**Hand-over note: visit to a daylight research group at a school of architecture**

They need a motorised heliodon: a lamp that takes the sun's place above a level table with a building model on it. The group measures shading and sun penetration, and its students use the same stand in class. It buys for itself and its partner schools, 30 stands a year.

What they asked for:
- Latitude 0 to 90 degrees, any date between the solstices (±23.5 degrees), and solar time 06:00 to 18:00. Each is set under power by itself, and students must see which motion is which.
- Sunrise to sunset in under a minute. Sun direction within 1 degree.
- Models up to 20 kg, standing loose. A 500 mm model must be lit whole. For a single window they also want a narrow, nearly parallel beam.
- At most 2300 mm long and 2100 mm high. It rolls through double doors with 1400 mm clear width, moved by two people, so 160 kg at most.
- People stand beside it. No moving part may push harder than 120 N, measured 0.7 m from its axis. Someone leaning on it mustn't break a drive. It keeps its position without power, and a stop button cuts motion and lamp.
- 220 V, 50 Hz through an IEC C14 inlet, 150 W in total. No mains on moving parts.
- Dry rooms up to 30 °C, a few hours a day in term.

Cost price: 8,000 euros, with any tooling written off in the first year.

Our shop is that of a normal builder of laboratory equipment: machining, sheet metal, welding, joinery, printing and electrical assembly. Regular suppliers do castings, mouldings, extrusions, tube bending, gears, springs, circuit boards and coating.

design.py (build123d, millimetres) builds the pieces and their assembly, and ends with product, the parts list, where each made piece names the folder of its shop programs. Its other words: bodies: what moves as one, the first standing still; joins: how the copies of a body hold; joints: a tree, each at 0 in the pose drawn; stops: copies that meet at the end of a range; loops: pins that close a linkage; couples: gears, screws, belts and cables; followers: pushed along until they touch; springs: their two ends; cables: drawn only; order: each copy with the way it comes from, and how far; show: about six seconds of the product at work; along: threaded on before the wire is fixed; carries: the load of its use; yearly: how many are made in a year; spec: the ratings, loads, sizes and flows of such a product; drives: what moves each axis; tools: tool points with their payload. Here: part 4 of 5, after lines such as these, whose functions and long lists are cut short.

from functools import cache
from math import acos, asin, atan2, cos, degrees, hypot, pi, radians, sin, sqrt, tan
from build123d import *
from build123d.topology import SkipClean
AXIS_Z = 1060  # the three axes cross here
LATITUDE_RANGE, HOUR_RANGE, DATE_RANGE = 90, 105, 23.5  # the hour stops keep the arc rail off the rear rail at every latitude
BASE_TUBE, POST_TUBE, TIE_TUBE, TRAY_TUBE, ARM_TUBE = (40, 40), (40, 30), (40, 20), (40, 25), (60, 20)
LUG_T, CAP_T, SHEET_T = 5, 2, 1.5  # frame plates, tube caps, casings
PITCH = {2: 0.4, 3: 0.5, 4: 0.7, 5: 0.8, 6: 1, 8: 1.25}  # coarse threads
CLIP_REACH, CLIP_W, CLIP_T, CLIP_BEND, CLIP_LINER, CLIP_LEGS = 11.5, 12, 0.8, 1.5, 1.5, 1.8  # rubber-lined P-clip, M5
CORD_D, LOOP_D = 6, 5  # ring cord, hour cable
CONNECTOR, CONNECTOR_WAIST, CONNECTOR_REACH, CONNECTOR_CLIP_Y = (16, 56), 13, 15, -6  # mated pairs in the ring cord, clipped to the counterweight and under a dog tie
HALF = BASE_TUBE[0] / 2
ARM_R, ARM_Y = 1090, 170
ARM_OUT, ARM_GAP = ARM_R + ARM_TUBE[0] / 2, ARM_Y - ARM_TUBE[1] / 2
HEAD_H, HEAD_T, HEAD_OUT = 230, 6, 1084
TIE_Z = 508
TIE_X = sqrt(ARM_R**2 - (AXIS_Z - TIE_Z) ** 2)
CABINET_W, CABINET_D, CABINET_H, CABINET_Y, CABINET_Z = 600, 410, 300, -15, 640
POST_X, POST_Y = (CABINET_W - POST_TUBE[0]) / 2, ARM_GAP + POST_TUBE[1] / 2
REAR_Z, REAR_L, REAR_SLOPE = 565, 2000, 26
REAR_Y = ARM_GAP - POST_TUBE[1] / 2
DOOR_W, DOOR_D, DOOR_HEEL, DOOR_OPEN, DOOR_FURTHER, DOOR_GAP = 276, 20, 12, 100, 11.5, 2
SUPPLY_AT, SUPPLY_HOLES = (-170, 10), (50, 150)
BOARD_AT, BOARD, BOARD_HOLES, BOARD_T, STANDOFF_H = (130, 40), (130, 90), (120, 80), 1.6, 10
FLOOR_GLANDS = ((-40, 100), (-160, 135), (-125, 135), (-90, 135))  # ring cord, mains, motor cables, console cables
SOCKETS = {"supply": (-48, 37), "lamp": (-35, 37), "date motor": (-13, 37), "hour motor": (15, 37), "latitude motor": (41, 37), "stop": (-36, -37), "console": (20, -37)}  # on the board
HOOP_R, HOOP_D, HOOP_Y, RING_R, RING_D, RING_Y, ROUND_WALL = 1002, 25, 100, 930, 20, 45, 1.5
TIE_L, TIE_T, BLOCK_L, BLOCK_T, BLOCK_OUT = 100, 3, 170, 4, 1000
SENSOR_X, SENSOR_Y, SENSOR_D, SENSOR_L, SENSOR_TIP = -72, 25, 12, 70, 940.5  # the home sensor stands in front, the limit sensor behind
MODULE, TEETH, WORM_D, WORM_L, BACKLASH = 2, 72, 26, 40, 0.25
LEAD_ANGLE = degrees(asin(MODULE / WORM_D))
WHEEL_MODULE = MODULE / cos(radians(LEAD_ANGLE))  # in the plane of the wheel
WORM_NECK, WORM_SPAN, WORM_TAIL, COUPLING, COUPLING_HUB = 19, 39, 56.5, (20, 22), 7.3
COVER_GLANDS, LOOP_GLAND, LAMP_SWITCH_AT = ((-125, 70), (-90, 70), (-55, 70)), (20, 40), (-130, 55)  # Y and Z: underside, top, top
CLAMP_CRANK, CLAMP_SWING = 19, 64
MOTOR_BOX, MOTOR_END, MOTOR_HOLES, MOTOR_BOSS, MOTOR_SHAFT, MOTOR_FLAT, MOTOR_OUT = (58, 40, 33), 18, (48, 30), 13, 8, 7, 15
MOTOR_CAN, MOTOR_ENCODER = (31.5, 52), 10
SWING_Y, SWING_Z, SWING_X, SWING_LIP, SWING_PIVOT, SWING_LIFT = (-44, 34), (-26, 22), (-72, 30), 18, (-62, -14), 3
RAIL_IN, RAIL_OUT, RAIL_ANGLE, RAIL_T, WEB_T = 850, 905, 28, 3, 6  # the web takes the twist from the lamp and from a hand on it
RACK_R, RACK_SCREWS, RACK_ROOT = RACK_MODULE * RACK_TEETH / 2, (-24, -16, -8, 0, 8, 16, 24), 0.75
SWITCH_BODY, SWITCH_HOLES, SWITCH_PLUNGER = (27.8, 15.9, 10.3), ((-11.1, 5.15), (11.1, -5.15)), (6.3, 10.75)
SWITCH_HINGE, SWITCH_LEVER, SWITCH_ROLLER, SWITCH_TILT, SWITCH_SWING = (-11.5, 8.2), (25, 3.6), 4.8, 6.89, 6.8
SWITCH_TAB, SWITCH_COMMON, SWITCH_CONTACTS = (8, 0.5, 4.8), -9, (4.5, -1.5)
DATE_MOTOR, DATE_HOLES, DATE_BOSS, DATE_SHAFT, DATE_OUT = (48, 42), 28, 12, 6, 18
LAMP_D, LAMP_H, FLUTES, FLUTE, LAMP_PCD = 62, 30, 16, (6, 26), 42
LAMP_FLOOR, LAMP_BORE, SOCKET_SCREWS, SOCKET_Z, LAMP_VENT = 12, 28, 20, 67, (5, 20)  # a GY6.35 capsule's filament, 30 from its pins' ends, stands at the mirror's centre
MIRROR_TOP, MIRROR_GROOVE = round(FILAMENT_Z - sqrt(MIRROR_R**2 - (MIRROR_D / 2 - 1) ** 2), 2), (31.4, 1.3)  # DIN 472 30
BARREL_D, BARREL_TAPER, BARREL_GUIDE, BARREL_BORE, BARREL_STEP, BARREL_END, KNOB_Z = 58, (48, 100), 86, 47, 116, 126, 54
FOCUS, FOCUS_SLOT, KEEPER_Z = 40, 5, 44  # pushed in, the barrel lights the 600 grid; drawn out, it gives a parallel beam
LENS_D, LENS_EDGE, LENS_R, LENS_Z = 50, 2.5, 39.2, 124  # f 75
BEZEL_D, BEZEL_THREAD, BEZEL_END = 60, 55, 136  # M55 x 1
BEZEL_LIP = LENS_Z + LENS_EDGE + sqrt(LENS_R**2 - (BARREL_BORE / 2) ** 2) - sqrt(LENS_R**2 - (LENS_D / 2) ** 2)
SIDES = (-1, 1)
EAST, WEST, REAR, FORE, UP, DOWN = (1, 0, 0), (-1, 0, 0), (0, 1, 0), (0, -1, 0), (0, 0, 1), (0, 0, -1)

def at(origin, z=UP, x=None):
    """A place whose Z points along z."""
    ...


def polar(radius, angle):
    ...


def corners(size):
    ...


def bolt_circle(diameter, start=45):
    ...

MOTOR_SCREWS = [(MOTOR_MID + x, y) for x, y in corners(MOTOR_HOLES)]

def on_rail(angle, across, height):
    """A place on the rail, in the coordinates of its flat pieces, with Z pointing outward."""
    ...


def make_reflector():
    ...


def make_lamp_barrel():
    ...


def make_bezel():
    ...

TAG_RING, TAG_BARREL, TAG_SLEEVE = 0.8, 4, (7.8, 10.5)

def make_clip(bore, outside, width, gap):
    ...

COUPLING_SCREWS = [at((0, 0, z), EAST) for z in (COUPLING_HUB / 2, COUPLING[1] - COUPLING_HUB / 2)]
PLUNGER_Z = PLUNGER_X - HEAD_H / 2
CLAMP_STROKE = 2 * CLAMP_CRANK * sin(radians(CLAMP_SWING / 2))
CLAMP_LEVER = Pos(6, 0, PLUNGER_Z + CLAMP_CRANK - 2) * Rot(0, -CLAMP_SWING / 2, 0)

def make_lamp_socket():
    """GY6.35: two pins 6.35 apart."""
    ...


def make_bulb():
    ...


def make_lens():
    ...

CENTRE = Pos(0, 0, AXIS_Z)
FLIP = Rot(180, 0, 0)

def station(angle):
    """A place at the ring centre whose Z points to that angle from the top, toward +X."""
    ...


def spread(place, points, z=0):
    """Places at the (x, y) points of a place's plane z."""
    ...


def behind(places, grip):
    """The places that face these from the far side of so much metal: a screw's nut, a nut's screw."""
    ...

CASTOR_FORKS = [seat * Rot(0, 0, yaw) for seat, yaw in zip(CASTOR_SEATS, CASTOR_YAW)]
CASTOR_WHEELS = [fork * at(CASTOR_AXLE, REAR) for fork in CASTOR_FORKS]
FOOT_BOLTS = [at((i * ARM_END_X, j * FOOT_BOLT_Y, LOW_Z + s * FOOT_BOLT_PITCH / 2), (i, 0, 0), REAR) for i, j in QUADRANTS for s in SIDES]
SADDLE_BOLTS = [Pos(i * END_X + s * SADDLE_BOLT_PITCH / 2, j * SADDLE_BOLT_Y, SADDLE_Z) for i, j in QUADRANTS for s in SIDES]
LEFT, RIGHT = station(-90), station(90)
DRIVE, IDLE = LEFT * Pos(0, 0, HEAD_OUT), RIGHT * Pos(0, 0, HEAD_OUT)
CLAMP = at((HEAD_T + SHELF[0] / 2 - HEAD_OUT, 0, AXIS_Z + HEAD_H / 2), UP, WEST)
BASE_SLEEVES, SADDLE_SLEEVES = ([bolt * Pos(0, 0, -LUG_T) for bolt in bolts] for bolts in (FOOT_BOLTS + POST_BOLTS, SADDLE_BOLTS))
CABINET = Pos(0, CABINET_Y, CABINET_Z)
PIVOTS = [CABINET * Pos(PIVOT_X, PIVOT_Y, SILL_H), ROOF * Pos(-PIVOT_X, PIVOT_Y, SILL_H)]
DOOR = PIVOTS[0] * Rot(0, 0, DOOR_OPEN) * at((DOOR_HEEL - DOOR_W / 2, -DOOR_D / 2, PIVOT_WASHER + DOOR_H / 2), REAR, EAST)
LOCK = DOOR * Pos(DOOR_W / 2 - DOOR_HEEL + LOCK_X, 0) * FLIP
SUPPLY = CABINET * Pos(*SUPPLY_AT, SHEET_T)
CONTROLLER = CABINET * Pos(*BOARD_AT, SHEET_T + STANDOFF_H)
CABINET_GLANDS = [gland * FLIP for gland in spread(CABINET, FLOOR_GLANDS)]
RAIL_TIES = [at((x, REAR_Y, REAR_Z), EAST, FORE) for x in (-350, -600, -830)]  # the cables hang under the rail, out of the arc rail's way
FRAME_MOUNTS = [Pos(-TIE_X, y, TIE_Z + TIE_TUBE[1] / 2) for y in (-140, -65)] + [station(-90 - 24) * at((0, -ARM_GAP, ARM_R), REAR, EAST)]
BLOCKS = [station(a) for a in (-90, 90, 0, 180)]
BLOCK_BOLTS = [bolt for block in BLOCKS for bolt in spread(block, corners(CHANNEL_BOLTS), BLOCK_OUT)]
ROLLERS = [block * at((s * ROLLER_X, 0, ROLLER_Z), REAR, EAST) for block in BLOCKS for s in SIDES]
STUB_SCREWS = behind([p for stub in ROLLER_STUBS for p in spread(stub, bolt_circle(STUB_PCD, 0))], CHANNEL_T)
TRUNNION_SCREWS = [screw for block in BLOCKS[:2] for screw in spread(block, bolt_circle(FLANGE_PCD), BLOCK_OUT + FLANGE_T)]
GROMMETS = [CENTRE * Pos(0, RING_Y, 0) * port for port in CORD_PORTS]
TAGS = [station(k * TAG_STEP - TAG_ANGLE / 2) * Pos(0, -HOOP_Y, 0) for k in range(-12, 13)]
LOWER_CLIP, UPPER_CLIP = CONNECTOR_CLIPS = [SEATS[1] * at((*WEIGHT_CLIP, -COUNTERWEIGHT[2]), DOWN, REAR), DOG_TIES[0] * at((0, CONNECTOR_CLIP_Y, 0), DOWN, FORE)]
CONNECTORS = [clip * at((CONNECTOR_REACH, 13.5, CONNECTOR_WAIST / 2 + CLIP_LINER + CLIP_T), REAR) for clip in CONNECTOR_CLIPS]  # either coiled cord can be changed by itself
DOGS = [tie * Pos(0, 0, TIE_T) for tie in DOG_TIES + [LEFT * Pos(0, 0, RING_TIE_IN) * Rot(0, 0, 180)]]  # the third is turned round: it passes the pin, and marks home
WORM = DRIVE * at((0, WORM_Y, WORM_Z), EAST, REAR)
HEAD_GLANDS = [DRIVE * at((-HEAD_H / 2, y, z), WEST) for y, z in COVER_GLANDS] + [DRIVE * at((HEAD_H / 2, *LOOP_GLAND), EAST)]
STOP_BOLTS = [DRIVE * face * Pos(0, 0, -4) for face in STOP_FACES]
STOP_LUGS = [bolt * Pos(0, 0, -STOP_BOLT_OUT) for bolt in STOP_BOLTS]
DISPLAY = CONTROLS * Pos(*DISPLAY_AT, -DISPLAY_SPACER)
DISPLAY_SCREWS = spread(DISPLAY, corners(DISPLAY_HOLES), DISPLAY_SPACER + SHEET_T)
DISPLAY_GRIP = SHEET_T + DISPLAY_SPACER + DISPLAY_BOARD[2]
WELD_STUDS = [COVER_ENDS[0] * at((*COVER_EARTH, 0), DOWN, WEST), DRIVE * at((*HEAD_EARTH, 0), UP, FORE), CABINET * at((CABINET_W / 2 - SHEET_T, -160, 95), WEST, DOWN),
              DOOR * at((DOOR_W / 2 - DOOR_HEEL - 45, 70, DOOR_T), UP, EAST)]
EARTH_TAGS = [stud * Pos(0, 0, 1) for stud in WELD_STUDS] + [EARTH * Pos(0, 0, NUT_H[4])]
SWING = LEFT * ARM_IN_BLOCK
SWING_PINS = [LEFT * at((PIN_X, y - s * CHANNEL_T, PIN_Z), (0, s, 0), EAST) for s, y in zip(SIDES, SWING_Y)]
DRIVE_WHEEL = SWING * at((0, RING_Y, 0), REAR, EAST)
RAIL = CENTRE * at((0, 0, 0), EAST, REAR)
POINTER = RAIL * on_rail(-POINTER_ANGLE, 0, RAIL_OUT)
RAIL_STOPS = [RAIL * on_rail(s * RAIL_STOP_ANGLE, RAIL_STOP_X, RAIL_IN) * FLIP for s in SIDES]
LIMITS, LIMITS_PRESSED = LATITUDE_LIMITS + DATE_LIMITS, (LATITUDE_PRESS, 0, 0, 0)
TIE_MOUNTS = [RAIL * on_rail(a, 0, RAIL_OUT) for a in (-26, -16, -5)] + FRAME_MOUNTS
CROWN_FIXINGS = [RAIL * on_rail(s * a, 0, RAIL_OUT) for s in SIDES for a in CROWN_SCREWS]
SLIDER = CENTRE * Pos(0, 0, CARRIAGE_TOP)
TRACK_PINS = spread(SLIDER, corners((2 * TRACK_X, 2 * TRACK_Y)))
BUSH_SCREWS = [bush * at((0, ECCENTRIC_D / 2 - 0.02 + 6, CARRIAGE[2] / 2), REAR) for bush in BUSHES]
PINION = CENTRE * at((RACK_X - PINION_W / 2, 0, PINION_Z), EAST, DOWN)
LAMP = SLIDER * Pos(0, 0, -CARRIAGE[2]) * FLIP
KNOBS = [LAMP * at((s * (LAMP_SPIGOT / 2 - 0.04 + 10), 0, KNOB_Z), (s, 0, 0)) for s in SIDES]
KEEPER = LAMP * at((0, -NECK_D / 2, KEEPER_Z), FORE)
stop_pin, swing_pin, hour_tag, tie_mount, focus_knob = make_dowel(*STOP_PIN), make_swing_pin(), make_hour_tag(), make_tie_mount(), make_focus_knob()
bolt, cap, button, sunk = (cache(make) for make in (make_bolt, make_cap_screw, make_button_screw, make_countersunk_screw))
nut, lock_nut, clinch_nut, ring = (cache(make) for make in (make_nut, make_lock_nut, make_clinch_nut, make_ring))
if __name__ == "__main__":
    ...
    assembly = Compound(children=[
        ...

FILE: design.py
        *[place * sunk(4, 16) for place in spread(SLIDER, bolt_circle(LAMP_PCD))],  # Lamp screw
        *[LAMP * Pos(0, s * SOCKET_SCREWS / 2, LAMP_FLOOR) * ring(3.2, 6, SOCKET_Z - LAMP_FLOOR) for s in SIDES],  # Socket spacer
        LAMP * Pos(0, 0, SOCKET_Z) * make_lamp_socket(),  # Lamp socket-1
        *[LAMP * Pos(0, s * SOCKET_SCREWS / 2, SOCKET_Z + 3) * cap(3, 65) for s in SIDES],  # Socket screw
        LAMP * make_reflector(),  # Reflector-1
        LAMP * Pos(0, 0, MIRROR_TOP) * make_clip(25.4, MIRROR_GROOVE[0], 1.2, 5.5),  # Reflector circlip-1
        LAMP * Pos(0, 0, SOCKET_Z + 12) * make_bulb(),  # Bulb-1
        LAMP * make_lamp_barrel(),  # Lamp barrel-1
        KEEPER * button(4, 6),  # Keeper screw-1
        *[place * focus_knob for place in KNOBS],  # Focus knob
        LAMP * Pos(0, 0, LENS_Z) * make_lens(),  # Lens-1
        LAMP * make_bezel(),  # Bezel-1
    ])


# ---------------------------------------------------------------- product

STEEL, SHEET, STAINLESS, C45 = "mild steel S235", "steel DC01", "stainless steel 304", "steel C45"
ALUMINIUM, ALLOY_SHEET, BRONZE, BRASS = "aluminium 6061-T6", "aluminium 5052-H32", "phosphor bronze", "brass C360"
BLACK, ANODISED = "#141416 paint", "black anodised"
PIECES, COUNT = {}, {}


def made(material, finish, counts, **more):
    for name, count in counts.items():
        PIECES[name], COUNT[name] = {"folder": name.lower().replace(" ", "_"), "material": material, "finish": finish, **more}, count


def bought(name, count, sold_as, **more):
    PIECES[name], COUNT[name] = {"bought": sold_as, **more}, count


def thread(male, d, start, end, pitch=None, xy=(0, 0)):
    return {"male": male, "d": d, "pitch": pitch or PITCH[d], "from": [*xy, start], "to": [*xy, end]}


def every(*names):
    return [f"{name}-{k + 1}" for name in names for k in range(COUNT[name])]


def some(name, numbers):
    return [f"{name}-{k}" for k in numbers]


def point(place, *offset):
    return [round(v, 3) for v in (place * Pos(*offset)).position]


def way(place, direction=UP):
    return [round(v, 5) for v in (place * Pos(*direction)).position - place.position]


made(STEEL, BLACK, {"Long rail": 1, "Rear long rail": 1, "End rail": 2, "Right stub": 2, "Left stub": 2, "Cross member": 2, "Middle rail": 1, "Castor pad": 4,
                    "Front arm": 2, "Rear arm": 2, "Arm cap": 4, "Arm tie": 2, "Arm foot": 4, "Saddle": 4, "Saddle plate": 4, "Drive head plate": 1, "Idle head plate": 1, "Clamp shelf": 1,
                    "Post": 2, "Post foot": 2, "Gusset": 2, "Brace": 2, "Tray rail": 2, "Tray side": 2, "Rear rail": 1, "Rail cap": 2,
                    "Base sleeve": 12, "Saddle sleeve": 8, "Arm sleeve": 2, "Rail sleeve": 6, "Tray sleeve": 4,
                    "Table bearer": 2, "Roof bar": 2, "Stop lug": 2, "Channel": 4, "Counterweight": 1, "Worm base": 1, "Cover lug": 4, "Hour bracket": 1, "Swing arm": 1})
made(SHEET, BLACK, {"Cabinet shell": 1, "Cabinet floor": 1, "Cabinet roof": 1, "Fixed panel": 1, "Door": 1, "Control panel": 1, "Drive cover": 1, "Cover end": 1, "Inlet end": 1, "Motor mount": 1,
                    "Bearing shield": 2})
made("plywood", "#55575e paint", {"Table": 1})
made("FR4", "#1f6b3a plastic", {"Controller board": 1})
made(STAINLESS, "polished stainless steel", {"Half hoop": 4, "Front ring tube": 1, "Rear ring tube": 1})
made(STAINLESS, STAINLESS, {"Hoop tie": 4, "Block plate": 2, "Ring tie": 2, "Ring seat": 2, "Swing pin": 2, "Trunnion plate": 1, "Dog tie": 2, "Hour dog": 3})
made(STAINLESS, STAINLESS, {"Sensor plate": 1}, threads=[thread(False, SENSOR_D, 0, -BLOCK_T, 1, (SENSOR_X, s * SENSOR_Y)) for s in SIDES])
made(C45, "blackened steel", {"Drive trunnion": 1, "Idle trunnion": 1, "Roller stub": 16, "Wheel spacer": 1, "Shaft washer": 1, "Clutch hub": 1, "Ring stop": 1, "Pinion hub": 1})
made(C45, "steel", {"Worm": 1})
made(BRONZE, BRONZE, {"Worm wheel": 1})
made(BRASS, "brass", {"Track roller": 4, "Eccentric bush": 2, "Pinion": 1})
made(ALUMINIUM, "aluminium", {"Guide roller": 8, "Idle housing": 1, "Drive housing": 1, "Worm pillow": 2, "Reflector": 1})
made(ALUMINIUM, ANODISED, {"Hanger cheek": 2, "Carriage": 1, "Lamp head": 1, "Rack": 1})
made(ALUMINIUM, ANODISED, {"Lamp barrel": 1}, threads=[thread(True, BEZEL_THREAD, BARREL_STEP + 2, BARREL_END, 1)])
made(ALUMINIUM, ANODISED, {"Bezel": 1}, threads=[thread(False, BEZEL_THREAD, BARREL_STEP + 1, BEZEL_LIP - 3, 1)])
made(ALLOY_SHEET, ANODISED, {"Rail web": 1, "Rail track": 1, "Rail crown": 2})
made(ALLOY_SHEET, "#e01820 paint", {"Pointer": 1})
made("acetal (POM)", "black plastic", {"Spring guide": 1})
made("spring steel", "zinc steel", {"Pinch spring": 1})

# Screws and set screws in tapped holes of the three drives, the hoops, the time ring and the carriage are set in medium thread lock.
STANDARD = {
    "ISO4017 M8x12": {"Castor bolt": 16}, "ISO4017 M8x25": {"Shaft screw": 1}, "ISO4017 M8x60": {"Foot bolt": 8, "Post bolt": 4}, "ISO4017 M8x65": {"Rail arm bolt": 2},
    "ISO4017 M8x75": {"Rail post bolt": 2}, "ISO4017 M6x12": {"Worm base bolt": 4}, "ISO4017 M6x16": {"Stop bolt": 2}, "ISO4017 M6x35": {"Tray bolt": 4}, "ISO4017 M6x55": {"Saddle bolt": 8},
    "ISO4762 M2x8": {"Crown screw": 4}, "ISO4762 M2x12": {"Display screw": 4}, "ISO4762 M3x65": {"Socket screw": 2}, "ISO4762 M6x12": {"Rail stop": 2},
    "ISO4762 M3x16": {"Terminal screw": 1}, "ISO4762 M3x25": {"Date switch screw": 4, "Latitude switch screw": 4}, "ISO4762 M4x10": {"Latitude motor screw": 4},
    "ISO4762 M5x12": {"Seat screw": 8}, "ISO4762 M5x16": {"Drive housing screw": 4}, "ISO4762 M5x30": {"Idle housing screw": 4}, "ISO4762 M5x55": {"Cheek screw": 2},
    "ISO4762 M6x25": {"Trunnion screw": 8}, "ISO4762 M8x16": {"Bearer screw": 4},
    "ISO7380 M3x5": {"Pointer screw": 2}, "ISO7380 M3x6": {"Standoff screw": 4, "Board screw": 4, "Date motor screw": 4}, "ISO7380 M3x10": {"Rack screw": 7, "Shield screw": 4},
    "ISO7380 M4x5": {"Supply screw": 4}, "ISO7380 M4x6": {"Panel screw": 4, "Keeper screw": 1}, "ISO7380 M4x8": {"Stub screw": 64, "Clamp screw": 4, "Pinion screw": 1}, "ISO7380 M4x12": {"Mount screw": 2},
    "ISO7380 M4x16": {"Earth stud": 1, "Door stop screw": 1}, "ISO7380 M5x12": {"Guide screw": 1, "Clip screw": 4},
    "ISO7380 M6x12": {"Cover screw": 4, "Channel screw": 14}, "ISO7380 M6x16": {"Bracket screw": 2}, "ISO7380 M6x20": {"Ring stop screw": 1},
    "ISO10642 M4x8": {"Hour motor screw": 4}, "ISO10642 M4x16": {"Lamp screw": 4}, "ISO10642 M5x16": {"Pillow screw": 4}, "ISO4026 M4x6": {"Pinion set screw": 1, "Coupling screw": 2, "Bush screw": 2},
    "ISO7040 M8": {"Foot nut": 8, "Post nut": 4, "Rail nut": 4}, "ISO7040 M6": {"Saddle nut": 8, "Rail stop nut": 2},
    "ISO7040 M5": {"Pivot nut": 2, "Cheek nut": 2, "Clip nut": 3}, "ISO10511 M4": {"Earth nut": 5}, "ISO10511 M3": {"Limit switch nut": 8},
    "ISO4032 M4": {"Earth stud nut": 1}, "ISO4032 M3": {"Terminal nut": 1}, "ISO4032 M2": {"Display nut": 4}, "ISO7089 M5": {"Sill washer": 2},
    "ISO4035 M12x1": {"Switch nut": 3, "Sensor nut": 2}, "ISO4035 M6": {"Stop bolt nut": 2}, "ISO4035 M6x0.75": {"Lamp switch nut": 1},
    "CLINCH M4": {"Sill nut": 1, "Panel nut": 4}, "CLINCH M6": {"Tray nut": 4, "Channel nut": 14, "Bracket nut": 2, "Trunnion nut": 8},
    "ISO2338 6x14": {"Trunnion dowel": 1}, "ISO2338 10x24": {"Stop pin": 2},
    "WOOD 4x35": {"Table screw": 8}, "NYLON M6": {"Pivot washer": 2}, "DIN6799 6": {"Swing pin clip": 2}, "GLAND M16": {"Cable gland": 8},
    "BEARING 608": {"Roller bearing inner": 16, "Roller bearing outer": 16}, "BEARING 6002": {"Worm bearing inner": 2, "Worm bearing outer": 2},
}
for sold_as, counts in STANDARD.items():
    for name, count in counts.items():
        bought(name, count, sold_as, **({"finish": "zinc steel"} if sold_as.startswith("ISO") else {}))

for name, grams in (("Main bearing inner", 90), ("Main bearing outer", 70)):
    bought(name, 2, "self-aligning ball bearing 2205-2RS, 25 x 52 x 18", material="bearing steel 100Cr6", finish="steel", grams=grams)
bought("Clutch spring", 1, "Belleville spring 80 x 41 x 3, 5.3 high free, 10500 N at 3.6 high", material="spring steel", finish="blackened steel", grams=87)
bought("Pinion spring", 1, "Belleville spring 20 x 10.2 x 0.5, 1.15 high free, 250 N at 0.7 high", material="spring steel", finish="blackened steel", grams=0.9)
bought("Worm coupling", 1, "Oldham coupling 20 x 22, bores 8 and 8, 3 N m, for M4 set screws", material="aluminium", finish="aluminium", grams=14,
       threads=[{"male": False, "d": 4, "pitch": PITCH[4], "from": point(place, 0, 0, COUPLING[0] / 2), "to": point(place, 0, 0, MOTOR_SHAFT / 2)} for place in COUPLING_SCREWS])
CASTOR = "swivel castor with brake, 100 x 30 PU, plate 92 x 64, 100 kg"
bought("Castor plate", 4, CASTOR, material="zinc steel", finish="zinc steel", grams=220)
bought("Castor fork", 4, CASTOR, material="zinc steel", finish="zinc steel", grams=360)
bought("Castor wheel", 4, CASTOR, material="PP", finish="white plastic", grams=100)
bought("Castor tread", 4, CASTOR, material="polyurethane", finish="#6e1c30 plastic", grams=100)
GEAR_MOTOR = "worm gear motor 24 V 30 rpm, 1.8 N m, 58 x 40, shaft 8 mm, 0.6 A, with Hall encoder"
for axis in ("Latitude", "Hour"):
    bought(f"{axis} motor", 1, GEAR_MOTOR, material="zinc alloy", finish="zinc alloy", grams=400, threads=[thread(False, 4, 0, -6, xy=p) for p in MOTOR_SCREWS])
    bought(f"{axis} motor shaft", 1, GEAR_MOTOR, material="steel", finish="steel", grams=19)
ROUND_MOTOR = "spur gear motor 24 V 15 rpm, 0.6 N m, 48 mm, shaft 6 mm, 0.2 A, with Hall encoder"
bought("Date motor", 1, ROUND_MOTOR, material="steel", finish="nickel", grams=240, threads=[thread(False, 3, 0, -6, xy=p) for p in bolt_circle(DATE_HOLES)])
bought("Date motor shaft", 1, ROUND_MOTOR, material="steel", finish="steel", grams=7)
bought("Drive wheel", 1, "V-groove drive wheel 75 x 20, polyurethane rubber 80 Shore A on an aluminium hub, D bore 8 mm", material="polyurethane rubber", finish="black rubber", grams=110)
MICROSWITCH = "lever microswitch V3, roller lever 25 mm, 5 A 250 V"
bought("Limit switch", 4, MICROSWITCH, material="PBT", finish="black plastic", grams=6.1)
bought("Limit switch lever", 4, MICROSWITCH, material=STAINLESS, finish="stainless steel", grams=0.84)
bought("Limit switch washer", 8, "large or penny washer ISO7093 M3, 9 x 0.8, zinc steel", material="mild steel", finish="zinc steel", grams=0.35)
bought("Ring sensor", 2, "inductive proximity sensor M12 x 1, flush, 6 mm on all metals, NPN, NO and NC, 10 to 30 V", material="brass", finish="nickel", grams=30,
       threads=[thread(True, SENSOR_D, 0, SENSOR_L, 1)])
bought("Cord connector", 2, "in-line circular connector, plug and socket with screw lock, 2 x 7 A + 8 x 2 A", material="PA6", finish="black plastic", grams=22)
for name, count, sold_as, bush, pitch, grams in (("Jog switch", 3, "panel toggle switch, bush M12 x 11, (on)-off-(on), 10 A", 12, 1, 26),
                                                 ("Lamp switch", 1, "miniature toggle switch, bush M6 x 11, on-off, 3 A", 6, 0.75, 5)):
    bought(name, count, sold_as, material="brass", finish="nickel", grams=grams, threads=[thread(True, bush, 0, 11, pitch)])
STOP_BUTTON = "one-piece emergency stop switch for a 22 mm hole, latching, 1 NC, 10 A"
bought("Stop button", 1, STOP_BUTTON, material="PA6", finish="yellow plastic", grams=31, threads=[thread(True, 22, -13, 0, 1.5)])
bought("Stop button head", 1, STOP_BUTTON, material="PA6", finish="red plastic", grams=9)
bought("Stop button nut", 1, "fixing nut M22 x 1.5", material="PA6", finish="grey plastic", grams=4, threads=[thread(False, 22, 0, 6, 1.5)])
MAINS_INLET = "IEC 60320 C14 power entry module 250 V with two-pole switch and T 2 A fuse, snap-in"
bought("Mains inlet", 1, MAINS_INLET, material="PA6", finish="black plastic", grams=27)
bought("Mains switch", 1, MAINS_INLET, material="PC", finish="red plastic", grams=1.5)
bought("Power supply", 1, "switch-mode power supply 220 V to 24 V 8.8 A, 200 W, constant-current limit, enclosed, with terminal cover", material="aluminium", finish="aluminium", grams=660,
       threads=[thread(False, 4, 0, 4, xy=p) for p in corners(SUPPLY_HOLES)])
bought("Display", 1, "LCD module with I2C backpack 1602, 16 x 2, 80 x 36, 5 V", material="glass-filled epoxy board", finish="#1d3f9a plastic", grams=38)
bought("Display spacer", 4, "round spacer M2 x 5, bore 2.2, outside 4, nylon", material="PA6", finish="white plastic", grams=0.05)

bought("Door stop", 1, "aluminium round spacer M4 x 10, plain, outside 8", material="aluminium", finish="aluminium", grams=1)
bought("Socket spacer", 2, "aluminium round spacer M3 x 55, plain, outside 6", material="aluminium", finish="aluminium", grams=3)
bought("Bearer shim", 4, "extra large washer ISO7094 M8, 28 x 3, zinc steel", material="mild steel", finish="zinc steel", grams=13)
bought("Heat break", 2, "mica insulating washer M4, 10 x 3", material="mica", finish="grey", grams=0.4)
bought("Weld stud", 4, "weld stud M4 x 12, ISO 13918 PT, steel 4.8, copper plated", material=STEEL, finish="copper", grams=1.3, threads=[thread(True, 4, 1.5, 12)])
RING_TERMINAL = "crimp ring terminal M4, blue, 1.5-2.5 mm2"
bought("Earth tag", 5, RING_TERMINAL, material="copper, tinned", finish="tin", grams=0.74)
bought("Earth tag sleeve", 5, RING_TERMINAL, material="PVC", finish="blue plastic", grams=0.09)
for name, count, d, band, liner in (("Cord clip", 1, CORD_D, 4.4, 0.7), ("Loop clip", 1, LOOP_D, 4.4, 0.7), ("Connector clip", 2, CONNECTOR_WAIST, 6, 1.6)):
    sold_as = f"P-clip {d} mm, band 12 wide, rubber-lined steel, M5"
    bought(name, count, sold_as, material="zinc steel", finish="zinc steel", grams=band)
    bought(f"{name} liner", count, sold_as, material="rubber", finish="black rubber", grams=liner, flexible=True)
for name, count in (("Rail cable tie", len(RAIL_TIES)), ("Arm cable tie", 1)):
    bought(name, count, "cable tie 4.8 x 250, nylon, 220 N", material="PA6", finish="black plastic", grams=1.5, flexible=True)
bought("Standoff", 4, "brass spacer M3 x 10, hexagon, tapped through", material="brass", finish="brass", grams=1.8, threads=[thread(False, 3, 0, STANDOFF_H)])
bought("Gland nut", 8, "gland locknut M16 x 1.5, nylon", material="PA6", finish="black plastic", grams=1.3, threads=[thread(False, 16, 0, 5, 1.5)])
PIECES["Cable gland"]["finish"] = "black plastic"
CAM_LOCK = "cabinet cam lock, barrel M19 x 20, straight cam 45, two keys on a ring"
bought("Lock barrel", 1, CAM_LOCK, material="zinc die-cast", finish="chrome", grams=21, threads=[thread(True, 19, 0, -DOOR_D, 1)])
bought("Lock nut", 1, "lock barrel nut M19 x 1", material="zinc steel", finish="zinc steel", grams=3, threads=[thread(False, 19, 0, 3, 1)])
bought("Lock plug", 1, CAM_LOCK, material="zinc die-cast", finish="chrome", grams=15, threads=[thread(False, 4, -DOOR_D - 0.2, -DOOR_D + 6)])
bought("Lock cam", 1, "straight lock cam 45 x 16 x 2 with its M4 screw", material="zinc steel", finish="zinc steel", grams=13, threads=[thread(True, 4, -DOOR_D - 0.2, -DOOR_D + 5)])
for name, grams in (("Door key", 7), ("Key ring", 1), ("Spare key", 7)):
    bought(name, 1, CAM_LOCK, material="brass, nickel-plated", finish="nickel", grams=grams)
TOGGLE_CLAMP = "push-pull toggle clamp, plunger 8 mm, stroke 20 mm, 900 N"
bought("Transit clamp", 1, TOGGLE_CLAMP, material="zinc steel", finish="zinc steel", grams=95)
bought("Clamp plunger", 1, TOGGLE_CLAMP, material="zinc steel", finish="zinc steel", grams=20)
bought("Clamp lever", 1, TOGGLE_CLAMP, material="zinc steel", finish="zinc steel", grams=14)
bought("Clamp grip", 1, TOGGLE_CLAMP, material="PVC", finish="#e01820 plastic", grams=8)
for name, count in (("Pivot screw", 2), ("Track pin", 4)):
    bought(name, count, "shoulder screw 6 x 10, M5, ISO 7379, 12.9", material="steel", finish="zinc steel", grams=5.9, threads=[thread(True, 5, -2.4, -9.5)])
bought("Wheel key", 1, "parallel key DIN6885 A 8 x 7 x 25, steel C45", material=C45, finish="steel", grams=10)
bought("Shaft circlip", 1, "external circlip DIN 471 25 x 1.2", material="spring steel", finish="blackened steel", grams=2, flexible=True)
bought("Pinion washer", 1, "large or penny washer ISO7093 M4, 12 x 1, zinc steel", material="mild steel", finish="zinc steel", grams=0.8)
bought("Bore circlip", 1, "internal circlip DIN 472 52 x 2", material="spring steel", finish="blackened steel", grams=8, flexible=True)
bought("Reflector circlip", 1, "internal circlip DIN 472 30 x 1.2", material="spring steel", finish="blackened steel", grams=2, flexible=True)
bought("Hour tag", len(TAGS), "self-adhesive vinyl label 26 x 62", material="PVC", finish="white plastic", grams=0.3, flexible=True)
bought("Cord grommet", 2, "rubber sleeve grommet for a 12 mm hole, bore 10, 20 long", material="rubber", finish="black rubber", grams=1)
bought("Tie mount", len(TIE_MOUNTS), "self-adhesive cable tie mount 25 x 25", material="PA6", finish="white plastic", grams=2)
bought("Lamp terminal", 1, "porcelain terminal block, 2 poles, 2.5 mm2, 16 A", material="porcelain", finish="white", grams=14)
bought("Lamp socket", 1, "ceramic lamp holder GY6.35, 10 A, with 200 mm glass-silk leads", material="porcelain", finish="white", grams=8)
bought("Bulb", 1, "halogen capsule lamp 24 V 100 W, GY6.35", material="glass", finish="clear", grams=3)
bought("Lens", 1, "plano-convex condenser lens 50 mm, f 75, toughened crown glass", material="glass", finish="clear", grams=35)
bought("Focus knob", 2, "knurled knob screw M4 x 10, 20 mm head", material="bakelite", finish="black plastic", grams=5, threads=[thread(True, 4, 0, -10)])

# What moves as one
LIMIT_NAMES = ("equator switch", "pole switch", "summer switch", "winter switch")
TIME_RING = every("Front ring tube", "Rear ring tube", "Ring tie", "Ring seat", "Dog tie", "Hour dog", "Counterweight", "Seat screw", "Hanger cheek", "Cheek screw", "Cheek nut", "Rail web",
                  "Rail track", "Rail crown", "Crown screw", "Rack", "Rack screw", "Pointer", "Pointer screw", "Rail stop", "Rail stop nut", "Date switch screw", "Cord grommet", "Cord connector")
TIME_RING += some("Limit switch", (3, 4)) + some("Limit switch washer", range(5, 9)) + some("Limit switch nut", range(5, 9)) + some("Tie mount", (1, 2, 3))
BODIES = {
    "frame": ["Long rail-1"],
    "hoops": every("Half hoop", "Hoop tie", "Sensor plate", "Trunnion plate", "Block plate", "Channel", "Channel screw", "Channel nut", "Roller stub", "Roller bearing inner", "Stub screw",
                   "Hour tag", "Ring sensor", "Sensor nut", "Ring stop", "Ring stop screw", "Drive trunnion", "Idle trunnion", "Trunnion dowel", "Trunnion screw", "Trunnion nut",
                   "Main bearing inner", "Shaft circlip", "Wheel spacer", "Wheel key", "Clutch hub", "Worm wheel", "Clutch spring", "Shaft washer", "Shaft screw", "Stop pin",
                   "Hour bracket", "Bracket screw", "Bracket nut", "Swing pin", "Swing pin clip", "Pinch spring", "Spring guide", "Guide screw",
                   "Loop clip", "Loop clip liner") + ["Clip screw-3", "Clip nut-2"],
    "time ring": TIME_RING + every("Connector clip", "Connector clip liner") + ["Clip screw-1", "Clip screw-4", "Clip nut-3"],
    "carriage": every("Carriage", "Eccentric bush", "Bush screw", "Track pin", "Motor mount", "Heat break", "Mount screw", "Date motor", "Date motor screw", "Lamp terminal", "Terminal screw",
                      "Terminal nut", "Lamp head", "Lamp screw", "Socket spacer", "Lamp socket", "Socket screw", "Reflector", "Reflector circlip", "Bulb")
    + ["Cord clip-1", "Cord clip liner-1", "Clip screw-2", "Clip nut-1"],
    "barrel": every("Lamp barrel", "Keeper screw", "Focus knob", "Lens", "Bezel"),
    "worm": every("Worm", "Worm coupling", "Coupling screw", "Worm bearing inner", "Latitude motor shaft"),
    "swing arm": every("Swing arm", "Hour motor", "Hour motor screw"),
    "drive wheel": every("Drive wheel", "Hour motor shaft"),
    "pinion": every("Pinion", "Pinion hub", "Pinion spring", "Pinion washer", "Pinion screw", "Pinion set screw", "Date motor shaft"),
    "door": every("Door", "Lock barrel", "Lock nut") + ["Weld stud-4", "Earth tag-4", "Earth tag sleeve-4", "Earth nut-4"],
    "lock": every("Lock plug", "Lock cam", "Door key", "Key ring", "Spare key"),  # ring and spare key dangle freely
    "clamp lever": every("Clamp lever", "Clamp grip"),
    "plunger": every("Clamp plunger"),
    **{name: [f"Limit switch lever-{k}"] for k, name in enumerate(LIMIT_NAMES, 1)},
    **{f"guide roller {k}": [f"Guide roller-{k}", *some("Roller bearing outer", (2 * k - 1, 2 * k))] for k in range(1, 9)},
    **{f"track roller {k}": [f"Track roller-{k}"] for k in range(1, 5)},
    **{f"castor fork {k}": [f"Castor fork-{k}"] for k in range(1, 5)},
    **{f"castor wheel {k}": [f"Castor wheel-{k}", f"Castor tread-{k}"] for k in range(1, 5)},
}


def hinge(name, on, moves, place, **more):
    return {"name": name, "type": "hinge", "on": on, "moves": moves, "at": point(place), "axis": way(place), **more}


# The hour stops keep the arc rail off the rear rail in every pose. The controller also keeps the lamp above the table's horizon, and so its barrel off the table's rim.
JOINTS = [
    hinge("latitude", "frame", "hoops", LEFT, range=[0, LATITUDE_RANGE]),
    hinge("hour", "hoops", "time ring", CENTRE * at((0, 0, 0), REAR), range=[-HOUR_RANGE, HOUR_RANGE]),
    hinge("declination", "time ring", "carriage", RAIL, range=[-DATE_RANGE, DATE_RANGE]),
    hinge("worm", "frame", "worm", WORM * FLIP),
    hinge("swing arm", "hoops", "swing arm", SWING_PINS[0], range=[0, SWING_LIFT]),
    hinge("drive wheel", "swing arm", "drive wheel", DRIVE_WHEEL),
    hinge("pinion", "carriage", "pinion", PINION),
    {"name": "focus", "type": "slide", "on": "carriage", "moves": "barrel", "at": point(LAMP), "axis": way(LAMP), "range": [0, FOCUS], "holds_by": ["Focus knob-2", "Lamp head-1"]},
    hinge("door", "frame", "door", PIVOTS[0], range=[-DOOR_OPEN, DOOR_FURTHER], holds_by="hand"),
    hinge("lock", "door", "lock", LOCK * FLIP, range=[0, 90], holds_by=["Lock plug-1", "Lock barrel-1"]),
    hinge("clamp lever", "frame", "clamp lever", CLAMP * CLAMP_LEVER * at((0, 0, 0), REAR), range=[0, CLAMP_SWING], holds_by=["Clamp lever-1", "Transit clamp-1"]),
    {"name": "plunger", "type": "slide", "on": "frame", "moves": "plunger", "at": point(CLAMP, 0, 0, PLUNGER_Z), "axis": way(CLAMP, WEST), "range": [0, round(CLAMP_STROKE, 2)]},
    *[hinge(name, on, name, place * Pos(*SWITCH_HINGE, SWITCH_BODY[2] / 2) * FLIP, range=[-pressed, round(SWITCH_SWING - pressed, 1)])
      for name, on, place, pressed in zip(LIMIT_NAMES, 2 * ["frame"] + 2 * ["time ring"], LIMITS, LIMITS_PRESSED)],
    *[hinge(f"guide roller {k}", "hoops", f"guide roller {k}", place) for k, place in enumerate(ROLLERS, 1)],
    *[hinge(f"track roller {k}", "carriage", f"track roller {k}", place) for k, place in enumerate(TRACK_PINS, 1)],
    *[hinge(f"castor swivel {k}", "frame", f"castor fork {k}", place) for k, place in enumerate(CASTOR_FORKS, 1)],
    *[hinge(f"castor wheel {k}", f"castor fork {k}", f"castor wheel {k}", place) for k, place in enumerate(CASTOR_WHEELS, 1)],
]


def joined(kind, *pairs):
    return [[a, b, kind] for a, b in pairs]


def side_frame_seams(n):
    """The welds of the left (1) or right (2) side frame."""
    head, seams = ("Drive head plate-1", "Idle head plate-1")[n - 1], []
    for k, arm in ((2 * n - 1, f"Front arm-{n}"), (2 * n, f"Rear arm-{n}")):
        seams += [(other, arm) for other in (f"Arm cap-{k}", f"Arm foot-{k}", f"Saddle-{k}", f"Arm tie-{n}", head)] + [(f"Saddle plate-{k}", f"Saddle-{k}")]
    return seams


def pedestal_seams(n):
    post = f"Post-{n}"
    return [(f"Post foot-{n}", post), (f"Gusset-{n}", post), (f"Gusset-{n}", f"Post foot-{n}"), (f"Brace-{n}", post), (f"Brace-{n}", f"Tray side-{n}"), ("Tray rail-2", post),
            (f"Tray side-{n}", post), *[(f"Tray side-{n}", rail) for rail in every("Tray rail")]]


CHANNEL_NUTS = [some("Channel nut", (1, 2)) + every("Bracket nut") + some("Trunnion nut", range(1, 5)), some("Channel nut", range(3, 7)) + some("Trunnion nut", range(5, 9)),
                some("Channel nut", range(7, 11)), some("Channel nut", range(11, 15))]
JOINS = [  # MAG welds in the steel frame, TIG in stainless and aluminium; the earth studs are shot on
    *joined("weld", ("Left stub-1", "Long rail-1"), ("Right stub-2", "Long rail-1"), ("Right stub-1", "Rear long rail-1"), ("Left stub-2", "Rear long rail-1"),
            *[(f"{hand} stub-{n}", f"End rail-{n}") for hand in ("Left", "Right") for n in (1, 2)],
            *[(member, rail) for member in every("Cross member") for rail in every("Long rail", "Rear long rail", "Middle rail")],
            *[(f"Castor pad-{k}", f"End rail-{(k + 1) // 2}") for k in range(1, 5)],
            *side_frame_seams(1), *side_frame_seams(2), *[(part, "Drive head plate-1") for part in every("Clamp shelf", "Stop lug")],
            *pedestal_seams(1), *pedestal_seams(2), *[(cap, "Rear rail-1") for cap in every("Rail cap")],
            *[(part, "Cabinet shell-1") for part in every("Cabinet floor", "Cabinet roof")], ("Fixed panel-1", "Cabinet floor-1"), ("Fixed panel-1", "Cabinet roof-1"),
            *[(bar, part) for bar in every("Roof bar") for part in every("Cabinet roof", "Cabinet shell")],
            *[(part, "Drive cover-1") for part in every("Inlet end", "Cover end", "Cover lug")],
            ("Half hoop-1", "Half hoop-2"), ("Half hoop-3", "Half hoop-4"),
            *[(plate, tube) for plate in some("Hoop tie", (1, 4)) + ["Block plate-1"] + every("Sensor plate", "Trunnion plate") for tube in some("Half hoop", (1, 3))],
            *[(plate, tube) for plate in some("Hoop tie", (2, 3)) + ["Block plate-2"] + every("Sensor plate", "Trunnion plate") for tube in some("Half hoop", (2, 4))],
            *[(plate, tube) for plate in every("Ring tie", "Ring seat", "Dog tie") for tube in every("Front ring tube", "Rear ring tube")], *zip(every("Hour dog"), every("Dog tie") + ["Ring tie-1"]),
            *[(flange, "Rail web-1") for flange in every("Rail track", "Rail crown")], *zip(every("Weld stud"), every("Inlet end", "Drive head plate", "Cabinet shell", "Door"))),
    *joined("solder",
            *zip(every("Base sleeve"), some("Cross member", [1] * 4 + [2] * 4) + 2 * ["Middle rail-1", "Rear long rail-1"]), *zip(every("Saddle sleeve"), some("End rail", [1] * 4 + [2] * 4)),
            *zip(every("Arm sleeve"), every("Rear arm")), *zip(every("Rail sleeve"), every("Post") + 4 * ["Rear rail-1"]), *zip(every("Tray sleeve"), 2 * every("Tray rail"))),
    *joined("press", *zip(every("Roller bearing inner"), every("Roller stub")), *[(f"Roller bearing outer-{k}", f"Guide roller-{(k + 1) // 2}") for k in range(1, 17)],
            *zip(every("Main bearing inner"), every("Drive trunnion", "Idle trunnion")),
            *[(ring, "Worm-1") for ring in every("Worm bearing inner")], *zip(every("Worm bearing outer"), every("Worm pillow")),
            ("Bulb-1", "Lamp socket-1"),
            ("Drive wheel-1", "Hour motor shaft-1"), ("Trunnion dowel-1", "Drive trunnion-1"), *[(pin, "Clutch hub-1") for pin in every("Stop pin")],
            *[(nut, f"Channel-{k}") for k, nuts in enumerate(CHANNEL_NUTS, 1) for nut in nuts], *[(nut, "Cabinet floor-1") for nut in every("Sill nut", "Tray nut")],
            *[(nut, "Drive cover-1") for nut in every("Panel nut")], *[(grommet, "Rear ring tube-1") for grommet in every("Cord grommet")]),
    *joined("snap", ("Mains inlet-1", "Inlet end-1"), ("Shaft circlip-1", "Idle trunnion-1"), ("Bore circlip-1", "Drive housing-1"), ("Reflector circlip-1", "Lamp head-1"),
            *zip(every("Swing pin clip"), every("Swing pin"))),
    *joined("tie", *[(tie, "Rear rail-1") for tie in every("Rail cable tie")], *[(tie, "Front arm-1") for tie in every("Arm cable tie")]),
    *joined("clamp", *zip(every("Cord connector"), every("Connector clip liner"))),
    *joined("linked", ("Key ring-1", "Door key-1"), ("Spare key-1", "Key ring-1")),
    *joined("glue", *[(tag, "Half hoop-1") for tag in every("Hour tag")], *zip(every("Tie mount"), 3 * ["Rail crown-1"] + 2 * ["Arm tie-1"] + ["Front arm-1"])),
]


def put(copies, side=None, travel=None, **more):
    """A step of the order; side is the way that the copies come from."""
    copies = [copies] if isinstance(copies, str) else list(copies)
    return {"put": copies, **({"from": list(side), "travel": travel} if side else {}), **more}


def drive_in(name, places, travel, first=1):
    """Screws or nuts, each along its own axis; those that come from one side share a step."""
    sides = {}
    for k, place in enumerate(places, first):
        sides.setdefault(tuple(way(place)), []).append(f"{name}-{k}")
    return [put(copies, side, travel) for side, copies in sides.items()]


def bolted(screw, nut, places, grip, length):
    return drive_in(screw, places, length + 2) + drive_in(nut, behind(places, grip), length - grip + 2)


def group(name, *steps):
    return {"group": name, "steps": list(steps)}


def side_frame_steps(n):
    pair, out = (2 * n - 1, 2 * n), (2 * n - 3, 0, 0)
    return [put(f"Front arm-{n}"), put([("Drive head plate-1", "Idle head plate-1")[n - 1], f"Arm tie-{n}"], REAR, 30), put(f"Rear arm-{n}", REAR, 30), put(some("Arm cap", pair), UP, 10),
            put(f"Arm sleeve-{n}", REAR, 22), put(some("Arm foot", pair), (-out[0], 0, 0), 10), put(some("Saddle", pair), DOWN, 40), put(some("Saddle plate", pair), DOWN, 10)]


def roller_steps(k):
    """Each bearing is pressed onto its stub by the inner ring, and then into the roller by four pins that reach its outer ring through the stub's tapped holes.
    The roller is slid in from the end of its channel."""
    steps = [put(f"Guide roller-{k}")]
    for n, outward, inward in ((2 * k - 1, FORE, REAR), (2 * k, REAR, FORE)):
        steps += [group(f"stub {n}", put(f"Roller stub-{n}"), put([f"Roller bearing inner-{n}", f"Roller bearing outer-{n}"], inward, 10)), put(f"@stub {n}", outward, 15)]
    return [group(f"roller {k}", *steps), put(f"@roller {k}", way(ROLLERS[k - 1], (1 if k % 2 == 0 else -1, 0, 0)), 70)]


def channel_steps(k):
    """A channel gets its clinch nuts on the bench."""
    inward = way(BLOCKS[k - 1], DOWN)
    return [group(f"channel {k}", put(f"Channel-{k}"), put(CHANNEL_NUTS[k - 1], inward, 5)), put(f"@channel {k}", inward, 20)]


def earth_steps(k):
    return [put(copies, way(WELD_STUDS[k - 1]), 14) for copies in (f"Weld stud-{k}", [f"Earth tag-{k}", f"Earth tag sleeve-{k}"], f"Earth nut-{k}")]


def limit_steps(first, screw, front, back):
    """The two limit switches of an axis."""
    pair, four = (first, first + 1), range(2 * first - 1, 2 * first + 3)
    return [*[put([f"Limit switch-{k}", f"Limit switch lever-{k}"], front, 20) for k in pair], put(every(screw), front, 27),
            *[put(some(name, four), back, 30) for name in ("Limit switch washer", "Limit switch nut")]]


def by_the_door(rise, across=0):
    """The way out of the cabinet."""
    return [move for move in ([0, 0, rise], [across, 0, 0], [0, -CABINET_D, 0]) if any(move)]


def along_the_ring(travel):
    return way(SWING, (travel, 0, 0))


SWING_OUT = way(SWING)
ORDER = [
    put("Middle rail-1"), put("Cross member-1", WEST, 20), put("Cross member-2", EAST, 20), put("Long rail-1", FORE, 20), put("Rear long rail-1", REAR, 20),
    put(every("Left stub", "Right stub"), UP, 50), put(every("End rail"), UP, 50), put(every("Castor pad"), DOWN, 10),
    *drive_in("Base sleeve", BASE_SLEEVES, 42), put(every("Saddle sleeve"), UP, 42),
    *[put([f"Castor {part}-{k}" for part in ("plate", "fork", "wheel", "tread")], DOWN, 20) for k in range(1, 5)],
    *[put(some("Castor bolt", range(first, 17, 2)), path=[[0, 0, -13], [x, 0, 0]]) for first, x in ((1, 120), (2, -120))],
    group("left frame", *side_frame_steps(1), put("Clamp shelf-1", EAST, 10), put(every("Stop lug"), WEST, 10), *earth_steps(2)), put("@left frame", UP, 100),
    group("right frame", *side_frame_steps(2)), put("@right frame", UP, 100),
    *bolted("Foot bolt", "Foot nut", FOOT_BOLTS, LUG_T + 2 * HALF, 60), *bolted("Saddle bolt", "Saddle nut", SADDLE_BOLTS, LUG_T + 2 * HALF, 55),
    *drive_in("Stop bolt nut", STOP_LUGS, 5), *drive_in("Stop bolt", STOP_BOLTS, 17), *limit_steps(1, "Latitude switch screw", WEST, EAST),
    group("worm unit",
          put("Worm base-1"), put(every("Latitude motor", "Latitude motor shaft"), DOWN, 18), put(every("Latitude motor screw"), UP, 12),
          group("worm",
                put("Worm-1"), *[put([f"Worm bearing inner-{k}", f"Worm bearing outer-{k}"], side, 30) for k, side in ((1, DOWN), (2, UP))],
                put("Worm coupling-1", DOWN, 10), put("Coupling screw-2", FORE, 10), put("Worm pillow-1", DOWN, 40), put("Worm pillow-2", UP, 30)),
          put("@worm", UP, 20), put(every("Pillow screw"), EAST, 18), put("Coupling screw-1", FORE, 10)),
    put("@worm unit", WEST, 70), put(every("Worm base bolt"), EAST, 14),
    group("ring set",
          put("Half hoop-1"), put("Half hoop-2", DOWN, 20), put(every("Hoop tie", "Sensor plate", "Trunnion plate", "Block plate"), REAR, 20), put("Half hoop-3", REAR, 20), put("Half hoop-4", REAR, 20),
          *[step for k in range(1, 5) for step in channel_steps(k)], *drive_in("Channel screw", BLOCK_BOLTS, 14),
          group("time ring",
                put("Front ring tube-1"), put(every("Ring tie", "Ring seat", "Dog tie"), REAR, 20), put("Rear ring tube-1", REAR, 20), *drive_in("Hour dog", DOGS, 10),
                put("Counterweight-1", UP, 30), put(some("Seat screw", range(5, 9)), DOWN, 14),
                put(every("Hanger cheek"), DOWN, 20), put(some("Seat screw", range(1, 5)), UP, 14), *drive_in("Cord grommet", GROMMETS, 20)),
          put("@time ring", FORE, 200), *[step for k in range(1, 9) for step in roller_steps(k)], *drive_in("Stub screw", STUB_SCREWS, 10),
          put("Ring stop-1", EAST, 80), put("Ring stop screw-1", WEST, 22), put(every("Ring sensor"), WEST, 70), put(every("Sensor nut"), WEST, 12),
          group("hour drive",
                put("Swing arm-1"), put("Pinch spring-1", SWING_OUT, 60),
                group("bracket",
                      put("Hour bracket-1"), put("Spring guide-1", way(SWING, DOWN), 10), put("Guide screw-1", SWING_OUT, 14),
                      put(every("Loop clip", "Loop clip liner"), SWING_OUT, 10), put("Clip screw-3", SWING_OUT, 14), put("Clip nut-2", way(SWING, DOWN), 10)),
                put("@bracket", SWING_OUT, 70), *[put(f"Swing pin-{k}", path=[[0, -12 * s, 0], along_the_ring(-30)]) for k, s in enumerate(SIDES, 1)],
                put(every("Swing pin clip"), way(SWING_PINS[0], WEST), 10),
                put(every("Hour motor", "Hour motor shaft"), path=[[0, -17, 0], along_the_ring(140)]), put(every("Hour motor screw"), REAR, 10), put("Drive wheel-1", REAR, 15)),
          put("@hour drive", path=[[-2, 0, 0], [0, 0, 30], [-100, 0, 0]]), put(every("Bracket screw"), WEST, 18)),
    put("@ring set", UP, 1200),
    group("drive trunnion", put("Drive trunnion-1"), put("Trunnion dowel-1", EAST, 12)), put("@drive trunnion", WEST, 150),
    put("Idle trunnion-1", EAST, 110), *drive_in("Trunnion screw", TRUNNION_SCREWS, 27),
    put(["Main bearing inner-2", "Main bearing outer-2"], EAST, 25), put("Shaft circlip-1", EAST, 8), put("Idle housing-1", EAST, 30), put(every("Idle housing screw"), EAST, 32),
    put("Bearing shield-1", path=[[-25, 0, 0], [0, 20, 20], [0, 400, 0]]), put("Bearing shield-2", path=[[-25, 0, 0], [0, -20, -20], [0, -400, 0]]), put(every("Shield screw"), EAST, 12),
    put("Drive housing-1", WEST, 90), put(every("Drive housing screw"), WEST, 18), put(["Main bearing inner-1", "Main bearing outer-1"], WEST, 58), put("Bore circlip-1", WEST, 42),
    put("Wheel spacer-1", WEST, 42), put("Wheel key-1", UP, 10), group("hub", put("Clutch hub-1"), put(every("Stop pin"), EAST, 12)), put("@hub", WEST, 60),
    put("Worm wheel-1", WEST, 25, lead=round(pi * WHEEL_MODULE * TEETH / tan(radians(LEAD_ANGLE))), at=point(DRIVE)),
    put("Clutch spring-1", WEST, 10), put("Shaft washer-1", WEST, 10), put("Shaft screw-1", WEST, 27),
    group("cover",
          put("Drive cover-1"), put(every("Panel nut"), EAST, 5), group("inlet end", put("Inlet end-1"), *earth_steps(1)), put("@inlet end", FORE, 20),
          put("Cover end-1", REAR, 10), put(every("Cover lug"), EAST, 10), put(every("Mains inlet", "Mains switch"), FORE, 30),
          *drive_in("Cable gland", HEAD_GLANDS, 10, 5), put(some("Gland nut", (5, 6, 7)), path=[[0, 0, 25], [90, 0, 0]]), put("Gland nut-8", path=[[0, 0, -8], [60, 0, 0]]),
          put("Lamp switch-1", path=[[0, 0, -50], [70, 0, 0]]), put("Lamp switch nut-1", UP, 28)),
    put("@cover", WEST, 70), put(every("Cover screw"), EAST, 14), put(every("Transit clamp", "Clamp plunger", "Clamp lever", "Clamp grip"), UP, 20), put(every("Clamp screw"), UP, 10),
    group("controls",
          put("Control panel-1"), put(every("Jog switch"), EAST, 28), put(every("Switch nut"), WEST, 28), put(every("Stop button", "Stop button head"), WEST, 45), put("Stop button nut-1", EAST, 45),
          put(every("Display spacer"), EAST, 10), put("Display-1", EAST, 10), *bolted("Display screw", "Display nut", DISPLAY_SCREWS, DISPLAY_GRIP, 12)),
    put("@controls", WEST, 50), put(every("Panel screw"), WEST, 8),
    group("arc rail",
          put("Rail web-1"), put("Rail track-1", DOWN, 20), put(every("Rail crown"), UP, 20), *drive_in("Crown screw", CROWN_FIXINGS, 10), put("Rack-1", EAST, 20),
          *drive_in("Rack screw", [RAIL * on_rail(a, 0, 0) * FLIP for a in RACK_SCREWS], 12),
          group("carriage",
                put("Lamp head-1"), put(every("Socket spacer"), DOWN, 100), put("Lamp socket-1", DOWN, 55), put(every("Socket screw"), DOWN, 108), put("Reflector-1", DOWN, 32),
                put("Reflector circlip-1", DOWN, 22), put("Bulb-1", DOWN, 50),
                group("barrel", put("Lamp barrel-1"), put("Lens-1", DOWN, 10), put("Bezel-1", DOWN, 22)), put("@barrel", DOWN, 80),
                put("Keeper screw-1", way(KEEPER), 8), *drive_in("Focus knob", KNOBS, 12),
                put("Carriage-1", UP, 10), put(every("Lamp screw"), UP, 18), put(every("Eccentric bush"), DOWN, 12), *drive_in("Bush screw", BUSH_SCREWS, 8)),
          put("@carriage", DOWN, 20), put(some("Track roller", (1, 2)), WEST, 15), put(some("Track roller", (3, 4)), EAST, 15), put(every("Track pin"), UP, 21),
          group("date drive",
                put("Motor mount-1"), put(every("Date motor", "Date motor shaft"), EAST, 20), put(every("Date motor screw"), WEST, 8),                 group("pinion clutch", put("Pinion hub-1"), put("Pinion-1", WEST, 12), put("Pinion spring-1", WEST, 5), put("Pinion washer-1", WEST, 5), put("Pinion screw-1", WEST, 10)),
                put("@pinion clutch", WEST, 16), put("Pinion set screw-1", DOWN, 8),
                put("Lamp terminal-1", EAST, 10), put("Terminal screw-1", EAST, 18), put("Terminal nut-1", WEST, 8),
                put(["Cord clip-1", "Cord clip liner-1"], EAST, 10), put("Clip screw-2", EAST, 14), put("Clip nut-1", WEST, 10)),
          put(every("Heat break"), EAST, 5), put("@date drive", EAST, 50), put(every("Mount screw"), EAST, 14), *limit_steps(3, "Date switch screw", EAST, WEST),
          *bolted("Rail stop", "Rail stop nut", RAIL_STOPS, RAIL_T, 12), put("Pointer-1", way(POINTER), 10), put(every("Pointer screw"), way(POINTER), 8), put(some("Tie mount", (1, 2, 3)), UP, 10)),
    put("@arc rail", DOWN, 130), put(every("Cheek screw"), WEST, 57), *[put(f"Cheek nut-{k}", path=[[13, 0, 0], [0, 150 * s, -50]]) for k, s in enumerate(SIDES, 1)],
    group("pedestal",
          put("Tray rail-1"), put("Tray side-1", WEST, 50), put("Tray side-2", EAST, 50), put("Tray rail-2", REAR, 50), put(every("Post"), DOWN, 20), put(every("Brace"), (0, -1, -1), 20),
          put(every("Post foot"), DOWN, 10), put(every("Gusset"), REAR, 10), put(some("Rail sleeve", (1, 2)), REAR, 32), put(every("Tray sleeve"), UP, 27)),
    put("@pedestal", REAR, 650), put(every("Post bolt"), path=[[0, 0, 62], [0, -10, 0], [80, 0, 0], [0, 300, 0]]), put(every("Post nut"), DOWN, 17),
    group("rear rail", put("Rear rail-1"), put("Rail cap-1", WEST, 10), put("Rail cap-2", EAST, 10), put(some("Rail sleeve", range(3, 7)), FORE, 32)),
    put("@rear rail", EAST, 2150),
    put(every("Rail post bolt"), path=[[0, -77, 0], [80, 0, 0], [0, -500, 0]]), put(every("Rail arm bolt"), FORE, 67), put(every("Rail nut"), REAR, 17),
    group("cabinet",
          put("Cabinet floor-1"), put("Sill nut-1", DOWN, 5), put(every("Tray nut"), UP, 5), group("shell", put("Cabinet shell-1"), *earth_steps(3)), put("@shell", UP, 40),
          put("Fixed panel-1", FORE, 25), group("roof", put("Cabinet roof-1"), put(every("Roof bar"), DOWN, 10)), put("@roof", UP, 35),
          *drive_in("Cable gland", CABINET_GLANDS, 10), put(some("Gland nut", range(1, 5)), path=by_the_door(60, 250)), put("Earth stud-1", DOWN, 18),
          *[put(copies, path=by_the_door(60, 380)) for copies in ("Earth stud nut-1", ["Earth tag-5", "Earth tag sleeve-5"], "Earth nut-5")],
          put("Power supply-1", path=by_the_door(35, 310)), put(every("Supply screw"), DOWN, 7),
          put(every("Standoff"), path=by_the_door(40)), put(every("Standoff screw"), DOWN, 8), put("Controller board-1", path=by_the_door(30)), put(every("Board screw"), path=by_the_door(40)),
          put("Door stop-1", UP, 10), put("Door stop screw-1", UP, 18)),
    put("@cabinet", path=[[0, 0, 30], [0, -700, 0]]), put(every("Tray bolt"), DOWN, 37),
    put(every("Bearer shim"), UP, 5), put(every("Table bearer"), UP, 10), put(every("Bearer screw"), UP, 42), put("Table-1", path=[[0, 0, 10], [0, -900, 0]]), put(every("Table screw"), DOWN, 37),
    group("door",
          put("Door-1"), *earth_steps(4), put(every("Lock barrel", "Lock plug", "Door key", "Key ring", "Spare key"), way(LOCK), 30), put("Lock nut-1", way(DOOR), 25), put("Lock cam-1", way(DOOR), 10)),
    put("@door", FORE, 40), put(every("Pivot washer"), FORE, 25), *drive_in("Pivot screw", PIVOTS, 16),
    *[put(f"{name}-{k}", path=[[0, 0, 10 * s], [0, 40, 0], [0, 0, -40 * s], *by_the_door(0, -40)]) for name in ("Sill washer", "Pivot nut") for k, s in enumerate(SIDES, 1)],
    group("upper connector", put("Cord connector-2"), put(["Connector clip-2", "Connector clip liner-2"], way(UPPER_CLIP, FORE), 25)), put("@upper connector", way(UPPER_CLIP), 60),
    put("Clip screw-4", way(UPPER_CLIP), 30), put("Clip nut-3", way(UPPER_CLIP, DOWN), 20),
    group("lower connector", put("Cord connector-1"), put(["Connector clip-1", "Connector clip liner-1"], way(LOWER_CLIP, FORE), 25)), put("@lower connector", UP, 60), put("Clip screw-1", UP, 30),
    *drive_in("Tie mount", FRAME_MOUNTS, 10, 4), put(every("Rail cable tie", "Arm cable tie"), in_place="tied"), put(every("Hour tag"), in_place="wound"),
]

WORLD = Pos()


def via(body, place, *stations):
    """Stations of a cable on one body: pairs of a point and a direction, in the coordinates of a place."""
    return [[body, point(place, *p), way(place, tuple(Vector(d).normalized()))] for p, d in stations]


def cable(d, *runs, finish="black rubber"):
    return {"d": d, "finish": finish, "through": [stop for run in runs for stop in run]}

def coil(body, start, end, turns, radius):
    """The retractile length of a cord."""
    axis = Vector(end) - Vector(start)
    pitch = axis.length / turns
    return via(body, at(start, axis), *[((*polar(radius, 120 * k), pitch * k / 3), (*polar(2 * pi * radius, 120 * k + 90), pitch)) for k in range(3 * turns + 1)])


def socket(name, out=True):
    """The plug on a socket of the controller board."""
    return via("frame", CONTROLLER, ((*SOCKETS[name], BOARD_T), UP if out else DOWN))


def supply_terminal(k, out=True):
    """Terminals 0 to 2 are L, N and earth, 3 to 5 the minus, and 6 to 8 the plus."""
    return via("frame", SUPPLY, ((9.5 * (k - 4), 100, 19.5), UP if out else DOWN))


def to_the_head(floor_gland, head_gland, lane, shift=0):
    """From the cabinet along the underside of the rear rail, across the tie and up the left front arm into the drive cover; cables lie side by side in lanes."""
    x, y = FLOOR_GLANDS[floor_gland][0] + shift, CABINET_Y + FLOOR_GLANDS[floor_gland][1]
    rail_y, rail_z, tie_x, tie_z = REAR_Y + lane, REAR_Z - POST_TUBE[0] / 2 - 4, -TIE_X - lane, TIE_Z + TIE_TUBE[1] / 2 + 10
    on_arm = lambda a, lift: ((-(ARM_R + lane) * cos(radians(a)), lift - ARM_GAP, AXIS_Z - (ARM_R + lane) * sin(radians(a))), (-sin(radians(a)), 0, cos(radians(a))))
    gland = (COVER_GLANDS[head_gland][0] + shift, COVER_GLANDS[head_gland][1])
    return via("frame", WORLD, ((x, y, CABINET_Z + 10), DOWN), ((x, y, CABINET_Z - 25), DOWN), ((x, y, REAR_Z), DOWN), ((x - 45, rail_y - 6, rail_z - 8), (-1, 0.4, 0)),
               ((-POST_X, rail_y, rail_z), WEST), ((-880, rail_y, rail_z), WEST), ((tie_x, 80, tie_z + 3), FORE), ((tie_x, -110, tie_z), FORE),
               on_arm(27, 10), on_arm(23, 10), on_arm(19.5, 4), on_arm(17, 4)) + via("frame", DRIVE, ((-HEAD_H / 2 - 27, *gland), EAST), ((-HEAD_H / 2 + 10, *gland), EAST))


def common_tab(k, out=True):
    return via("frame" if k < 2 else "time ring", LIMITS[k], ((SWITCH_COMMON, -SWITCH_BODY[1] / 2 - SWITCH_TAB[0], SWITCH_BODY[2] / 2), FORE if out else REAR))


def closed_tab(k, out=True):
    return via("frame", LIMITS[k], ((SWITCH_BODY[0] / 2 + SWITCH_TAB[0], SWITCH_CONTACTS[0], SWITCH_BODY[2] / 2), EAST if out else WEST))


def soldered_tab(k, side):
    """The crown leaves no room for a push-on plug on a date switch's closed contact, so its lead is soldered on sideways."""
    x, y, mid = SWITCH_BODY[0] / 2 + SWITCH_TAB[0] / 2, SWITCH_CONTACTS[0], SWITCH_BODY[2] / 2
    return via("time ring", LIMITS[k], ((x, y, mid + side * SWITCH_TAB[2] / 2), (0, 0, side)), ((x, y - 14, mid + 11 * side), FORE))


def in_the_tube(angle, heading=EAST):
    return via("time ring", station(angle), ((0, RING_Y, RING_R), heading))


def along_the_rail(end, lane, past_the_hanger):
    """Round the edge of the crown near one end of the arc rail, and along it toward the middle."""
    turn = ((*polar(RAIL_OUT - 6, 90 - end * 27.2), 18 + lane / 2), (*polar(1, 90 - end * 27), 0))
    return via("time ring", RAIL, turn, *[((*polar(RAIL_OUT + 8, 90 - end * a), across), (*polar(-end, -end * a), 0)) for a, across in ((26, lane), (16, lane), (8, past_the_hanger))])


def backward(run):
    return [[body, place, [-v for v in heading]] for body, place, heading in reversed(run)]


def through_grommet(k, inward=True, side=0):
    return via("time ring", GROMMETS[k], *[((0, side, z), DOWN if inward else UP) for z in ((14, -4) if inward else (-4, 14))])


def panel_tab(place, depth, out=True, side=0):
    return via("frame", place, ((0, side, -depth), DOWN if out else UP))


def earth_tag(k, out=True):
    return via("door" if k == 3 else "frame", EARTH_TAGS[k], ((sum(TAG_SLEEVE), 0, TAG_BARREL / 2), EAST if out else WEST))


def in_the_clip(body, clip, d, heading):
    """Through a P-clip, along its +Y (1) or against it (-1)."""
    return via(body, clip, *[((CLIP_REACH, heading * y, d / 2 + CLIP_LINER + CLIP_T), (0, heading, 0)) for y in (-8, 8)])


def arch(x, y, z, heading):
    return via("frame", CABINET, ((x, y, z), heading))


def in_the_cover(*stations):
    return via("frame", DRIVE, *stations)


def display_plug(across, out=True):
    """The console cable fans out behind the display."""
    return via("frame", DISPLAY, ((across, 8, -10.5), DOWN if out else UP))


def connector_end(k, side):
    """A cord's end in the half of a connector toward the board (-1) or toward the lamp (1)."""
    return via("time ring", CONNECTORS[k], *[((0, 0, z), UP) for z in sorted((side * (CONNECTOR[1] / 2 + 2), side * 6))])


MOTOR_PLUG = MOTOR_END - MOTOR_BOX[0] - MOTOR_CAN[1] - MOTOR_ENCODER
